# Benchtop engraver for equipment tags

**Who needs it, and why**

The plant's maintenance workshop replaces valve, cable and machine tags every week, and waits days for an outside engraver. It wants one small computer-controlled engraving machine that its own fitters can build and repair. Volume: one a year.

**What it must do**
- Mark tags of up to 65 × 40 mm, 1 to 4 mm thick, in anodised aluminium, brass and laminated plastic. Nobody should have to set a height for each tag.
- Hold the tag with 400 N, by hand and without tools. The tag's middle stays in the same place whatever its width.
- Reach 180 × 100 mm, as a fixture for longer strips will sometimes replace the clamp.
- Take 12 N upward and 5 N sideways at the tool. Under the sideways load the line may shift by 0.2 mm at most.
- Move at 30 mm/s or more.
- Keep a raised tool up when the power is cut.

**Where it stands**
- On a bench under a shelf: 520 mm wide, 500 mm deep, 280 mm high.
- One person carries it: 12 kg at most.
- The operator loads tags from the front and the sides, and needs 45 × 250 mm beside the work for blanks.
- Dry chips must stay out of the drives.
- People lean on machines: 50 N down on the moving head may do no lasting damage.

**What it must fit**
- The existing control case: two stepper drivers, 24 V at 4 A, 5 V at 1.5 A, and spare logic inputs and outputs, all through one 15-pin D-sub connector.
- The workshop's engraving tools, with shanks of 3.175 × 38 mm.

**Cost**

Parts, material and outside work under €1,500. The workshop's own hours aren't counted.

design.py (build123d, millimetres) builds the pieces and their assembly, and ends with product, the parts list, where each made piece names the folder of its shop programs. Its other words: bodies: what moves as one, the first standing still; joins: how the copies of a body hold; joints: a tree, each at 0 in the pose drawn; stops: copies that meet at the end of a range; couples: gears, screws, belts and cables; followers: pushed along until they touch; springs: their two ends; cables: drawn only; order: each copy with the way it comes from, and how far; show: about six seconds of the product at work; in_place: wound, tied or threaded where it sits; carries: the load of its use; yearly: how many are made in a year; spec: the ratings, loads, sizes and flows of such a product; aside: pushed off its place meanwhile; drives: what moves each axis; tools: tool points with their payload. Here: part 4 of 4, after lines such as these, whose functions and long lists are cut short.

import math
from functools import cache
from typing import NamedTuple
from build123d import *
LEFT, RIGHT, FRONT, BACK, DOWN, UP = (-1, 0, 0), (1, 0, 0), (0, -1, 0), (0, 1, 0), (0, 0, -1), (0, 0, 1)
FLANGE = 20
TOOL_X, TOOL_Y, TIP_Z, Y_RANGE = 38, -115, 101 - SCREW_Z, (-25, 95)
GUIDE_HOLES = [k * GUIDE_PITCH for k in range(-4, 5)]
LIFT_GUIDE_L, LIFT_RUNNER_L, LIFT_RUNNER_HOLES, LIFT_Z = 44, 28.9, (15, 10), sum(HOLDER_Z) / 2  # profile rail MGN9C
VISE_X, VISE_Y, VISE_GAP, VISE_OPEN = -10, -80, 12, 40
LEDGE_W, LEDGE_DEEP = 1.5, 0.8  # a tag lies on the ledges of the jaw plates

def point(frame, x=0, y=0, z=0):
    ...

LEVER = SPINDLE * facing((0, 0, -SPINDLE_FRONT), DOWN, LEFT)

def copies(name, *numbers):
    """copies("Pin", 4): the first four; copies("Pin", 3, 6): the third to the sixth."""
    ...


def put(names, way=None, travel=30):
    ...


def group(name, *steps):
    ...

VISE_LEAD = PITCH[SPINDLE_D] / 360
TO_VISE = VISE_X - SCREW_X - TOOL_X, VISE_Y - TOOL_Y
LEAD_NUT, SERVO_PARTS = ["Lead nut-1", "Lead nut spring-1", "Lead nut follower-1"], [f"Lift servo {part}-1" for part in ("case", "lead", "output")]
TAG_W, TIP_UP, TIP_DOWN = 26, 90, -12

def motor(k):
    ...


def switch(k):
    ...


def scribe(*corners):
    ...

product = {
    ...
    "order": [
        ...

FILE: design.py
        # The bushes go on their shafts before the plate does. The upper pair is tightened against the rib, then the lower pair while it is pressed toward it, which takes out the play.
        group("x axis", put("X end plate-1"), put(copies("X shaft", 2), RIGHT), put("Buffer ring-1", RIGHT, 390), put(copies("Bush block", 2), RIGHT, 215),
              put(copies("Bush block", 3, 4), RIGHT, 100), put("Buffer ring-2", RIGHT), put("X end plate-2", RIGHT), put(copies("Shaft set screw", 4), FRONT),
              put("@carriage", BACK, 50), *[put(copies("Bush screw", 4 * k - 3, 4 * k), BACK) for k in (2, 4, 1, 3)],
              put("@x motor", FRONT), put(copies("Mount screw", 2), FRONT), put("@idler", FRONT), put(copies("Tension screw", 2), RIGHT),
              {"put": ["Belt-1"], "in_place": "wound"},  # the endless belt is threaded through the carriage and laid round the idler before its bolt goes in
              put("Tension lock screw-1", RIGHT), {"put": ["Belt cap-1"], "path": [[0, 0, 1.5], [0, -40, 0]]}, put(copies("Belt cap screw", 4), UP, 12)),
        group("x switch bracket", put("Switch bracket-1"), put(copies("Clinch nut M3", 10, 11), UP)),
        group("left panel", put("Left panel-1"), put(copies("Clinch nut M4", 3), UP, 10), put(copies("Clinch nut M3", 3), DOWN, 10)),
        group("right panel", put("Right panel-1"), put(copies("Clinch nut M4", 4, 6), UP, 10), put(copies("Clinch nut M3", 4, 6), DOWN, 10)),
        group("front jaw", put("Jaw-1"), put("Left-hand nut-1", UP), put("Jaw plate-1", UP), put(copies("Jaw screw", 2), UP)),

        group("rear jaw", put("Jaw-2"), put("Right-hand nut-1", UP), put("Jaw plate-2", UP), put(copies("Jaw screw", 3, 4), UP)),
        group("vise", put("Vise support-1"), put(copies("Vise rod", 2), FRONT, 90), put(copies("Set screw M4", 2), UP), put("Vise spindle-1", DOWN),
              put("Spindle saddle-1", DOWN), put("@front jaw", FRONT, 90), put("@rear jaw", BACK, 75), put("Stop washer-1", BACK), put("Stop screw-1", BACK),
              put(["Lever insert-1", "Lever handle-1"], FRONT), put("Lever pin-1", [a - b for a, b in zip(point(LEVER, *FRONT), point(LEVER))], 15)),
        group("deck", put("Deck-1"), put(copies("Deck rail", 2), DOWN), put(copies("Deck screw", 8), DOWN), put("@vise", UP), put(copies("Vise screw", 2), DOWN)),
        group("hood", put("Hood-1"), put(copies("Clinch nut M3", 7, 9), DOWN), put("Strip-1", UP), put(copies("Hood screw", 3, 5), UP)),
        group("tool head", put("Tool arm-1"), put(SERVO_PARTS, BACK), put(copies("Servo screw", 2), BACK), put("Lift cam-1", FRONT), put("Cam screw-1", FRONT),
              put(["Lift rail-1", "Lift carriage-1"], RIGHT),
              *[{**put(f"Lift rail screw-{k}", RIGHT), "aside": {"Lift carriage-1": [0, 0, way * (LIFT_GUIDE_L - LIFT_RUNNER_L) / 2]}} for k, way in ((1, 1), (2, -1))],
              put("Tool holder-1", RIGHT), put(copies("Holder screw", 4), RIGHT), put("Lift finger-1", FRONT), put(copies("Finger screw", 2), FRONT),
              put("Tip spring-1", UP, 45), put("Spring adjuster-1", UP), put("Adjuster washer-1", UP), put("Adjuster nut-1", UP)),
        group("slide", put("Y slide-1"), put(LEAD_NUT, BACK), put(copies("Nut screw", 2), BACK), put("@tool head", FRONT), put(copies("Tool arm screw", 4), FRONT)),
        group("wheel", put("End wheel-1"), put("Wheel knob-1", FRONT)),
        group("y stop", put("Y stop block-1"), put(["Rear bumper stud-1", "Rear bumper-1"], FRONT), put(switch(2), UP), put(copies("Y switch screw", 2), DOWN),
              put("Switch nut bar-2", UP)),
        group("rear block", put("Rear block-1"), put(copies("Dowel", 3, 4), FRONT)),
        group("y motor", put("Y motor plate-1"), put(motor(2), BACK), put(copies("Motor screw", 5, 8), FRONT)),
        group("arm", put("Arm channel-1"), put(copies("Arm end pin", 2), FRONT), put(copies("Dowel", 5, 6), BACK), {"put": ["Front bumper-1"], "path": [[0, 3, 0], [0, 0, -20]]},
              put(["Guide rail-1", "Guide carriage-1"], DOWN, 40), put(copies("Guide screw", 5, len(GUIDE_HOLES)), DOWN, 40),
              {**put(copies("Guide screw", 4), DOWN, 40), "aside": {"Guide carriage-1": [0, Y_RANGE[1], 0]}},
              put("@slide", DOWN), put("Lead screw-1", BACK, 350), put("@rear block", BACK, 40), put(copies("Block screw", 4), BACK, 65),
              put(["Rear bearing outer-1", "Rear bearing inner-1"], BACK, 55), put("Bearing shim-1", BACK, 55), put(["Rear bearing outer-2", "Rear bearing inner-2"], BACK, 55),
              put("Bearing retainer-1", BACK, 45), put("Bearing spacer-1", BACK, 45), put("Bearing nut-1", BACK, 45), put(copies("Slide screw", 4), DOWN),
              put("Coupling-1", BACK, 35), put("@y motor", BACK), put(copies("Motor plate screw", 2), BACK),
              put(copies("Set screw M3", 2), UP), put(["Front bearing outer-1", "Front bearing inner-1"], FRONT), put("Arm end plate-1", FRONT), put(copies("Arm end screw", 2), FRONT),
              put("@wheel", FRONT), put("Set screw M3-3", DOWN), put("@y stop", DOWN), put(copies("Stop block screw", 2), RIGHT),
              put("Arm cover-1", UP), put(copies("Cover screw", 3), RIGHT), put(copies("Lift cable clip", 3), RIGHT), *[put(copies(name, 5, 7), RIGHT) for name in ("Clip washer", "Clip screw")]),
        group("board", put("Connector board-1"), put("Control connector-1", BACK), put([*copies("Motor socket", 2), *copies("Switch socket", 2), "Lift socket-1"], FRONT)),
        group("rear panel", put("Rear panel-1"), put(copies("Standoff", 4), BACK), put("@board", FRONT), put(copies("Board screw", 4), FRONT), put(copies("Jack post", 2), BACK),
              put([*copies("Motor plug", 2), *copies("Switch plug", 2), "Lift plug-1"], DOWN, 10), put("Hood prop-1", FRONT), put(copies("Prop screw", 2), BACK)),
        put("Base-1"), put("Clinch nut M4-7", DOWN), put(copies("Foot", 4), DOWN),
        put("@x switch bracket", UP), put(copies("Bracket screw", 2), DOWN), put("Cable clip-1", UP), put("Clip washer-1", UP), put("Clip screw-1", UP),
        put("@x axis", UP, 60), put(copies("End plate screw", 4), DOWN),
        {"put": switch(1), "path": [[0, 14, 0], [0, 0, 40]]}, put(copies("X switch screw", 2), BACK, 40), put("Switch nut bar-1", FRONT),
        put("@left panel", LEFT), {"put": ["@right panel"], "path": [[FLANGE + 5, 0, 0], [0, 0, 150]]}, put(copies("Floor screw", 6), DOWN),
        {"put": ["@deck"], "path": [[0, 0, 20], [0, -30, 0], [0, 0, 100]]}, put(copies("Panel screw", 4), LEFT), put(copies("Panel screw", 5, 8), RIGHT),
        {"put": ["@hood"], "path": [[0, 0, 2], [0, 0, 40]]}, put(copies("Hood stud", 4), UP), put(copies("Hood screw", 2), UP),
        {"put": ["@arm"], "path": [[0, 8, 0], [0, 0, 110]]}, put(copies("Arm screw", 4), BACK), put("Motor cable clip-1", LEFT), put("Clip washer-4", LEFT), put("Clip screw-4", LEFT),
        put("@rear panel", BACK), put(copies("Panel screw", 9, 12), BACK),
        put("Diamond tip-1", DOWN, 25), put("Tip set screw-1", FRONT),
    ],
    "show": [
        {"move": {"lift": TIP_UP}, "seconds": 0.3},
        {"move": {"vise": round(((TAG_W - VISE_GAP) / 2 - LEDGE_W) / VISE_LEAD), "x": TO_VISE[0] - 18, "y": 85}, "seconds": 1.5},
        *scribe((-18, 9), (-18, -9), (-4, -9)), *scribe((2, 9), (18, 9)), *scribe((10, 9), (10, -9)),
        {"move": {"x": 0, "y": 0, "vise": 0}, "seconds": 1.2},
        {"move": {"lift": 0}, "seconds": 0.3},
    ],
    "carries": [{"on": ["Jaw plate-1", "Jaw plate-2"], "newtons": 18}],
    "spec": {
        "grams": 8000,
        "volts": 24,
        "work": [{"drive": "vise", "by": "hand", "out": "front jaw", "travel": VISE_OPEN / 2, "newtons": 400}],
        "loads": [{"on": "Tool holder-1", "newtons": 12, "way": UP}, {"on": "Tool holder-1", "newtons": 5, "way": RIGHT},
                  {"joint": "vise", "newton_metres": 4.5}],  # a hand's full torque; 1 to 2 N m clamps a tag with 400 to 850 N
    },
}
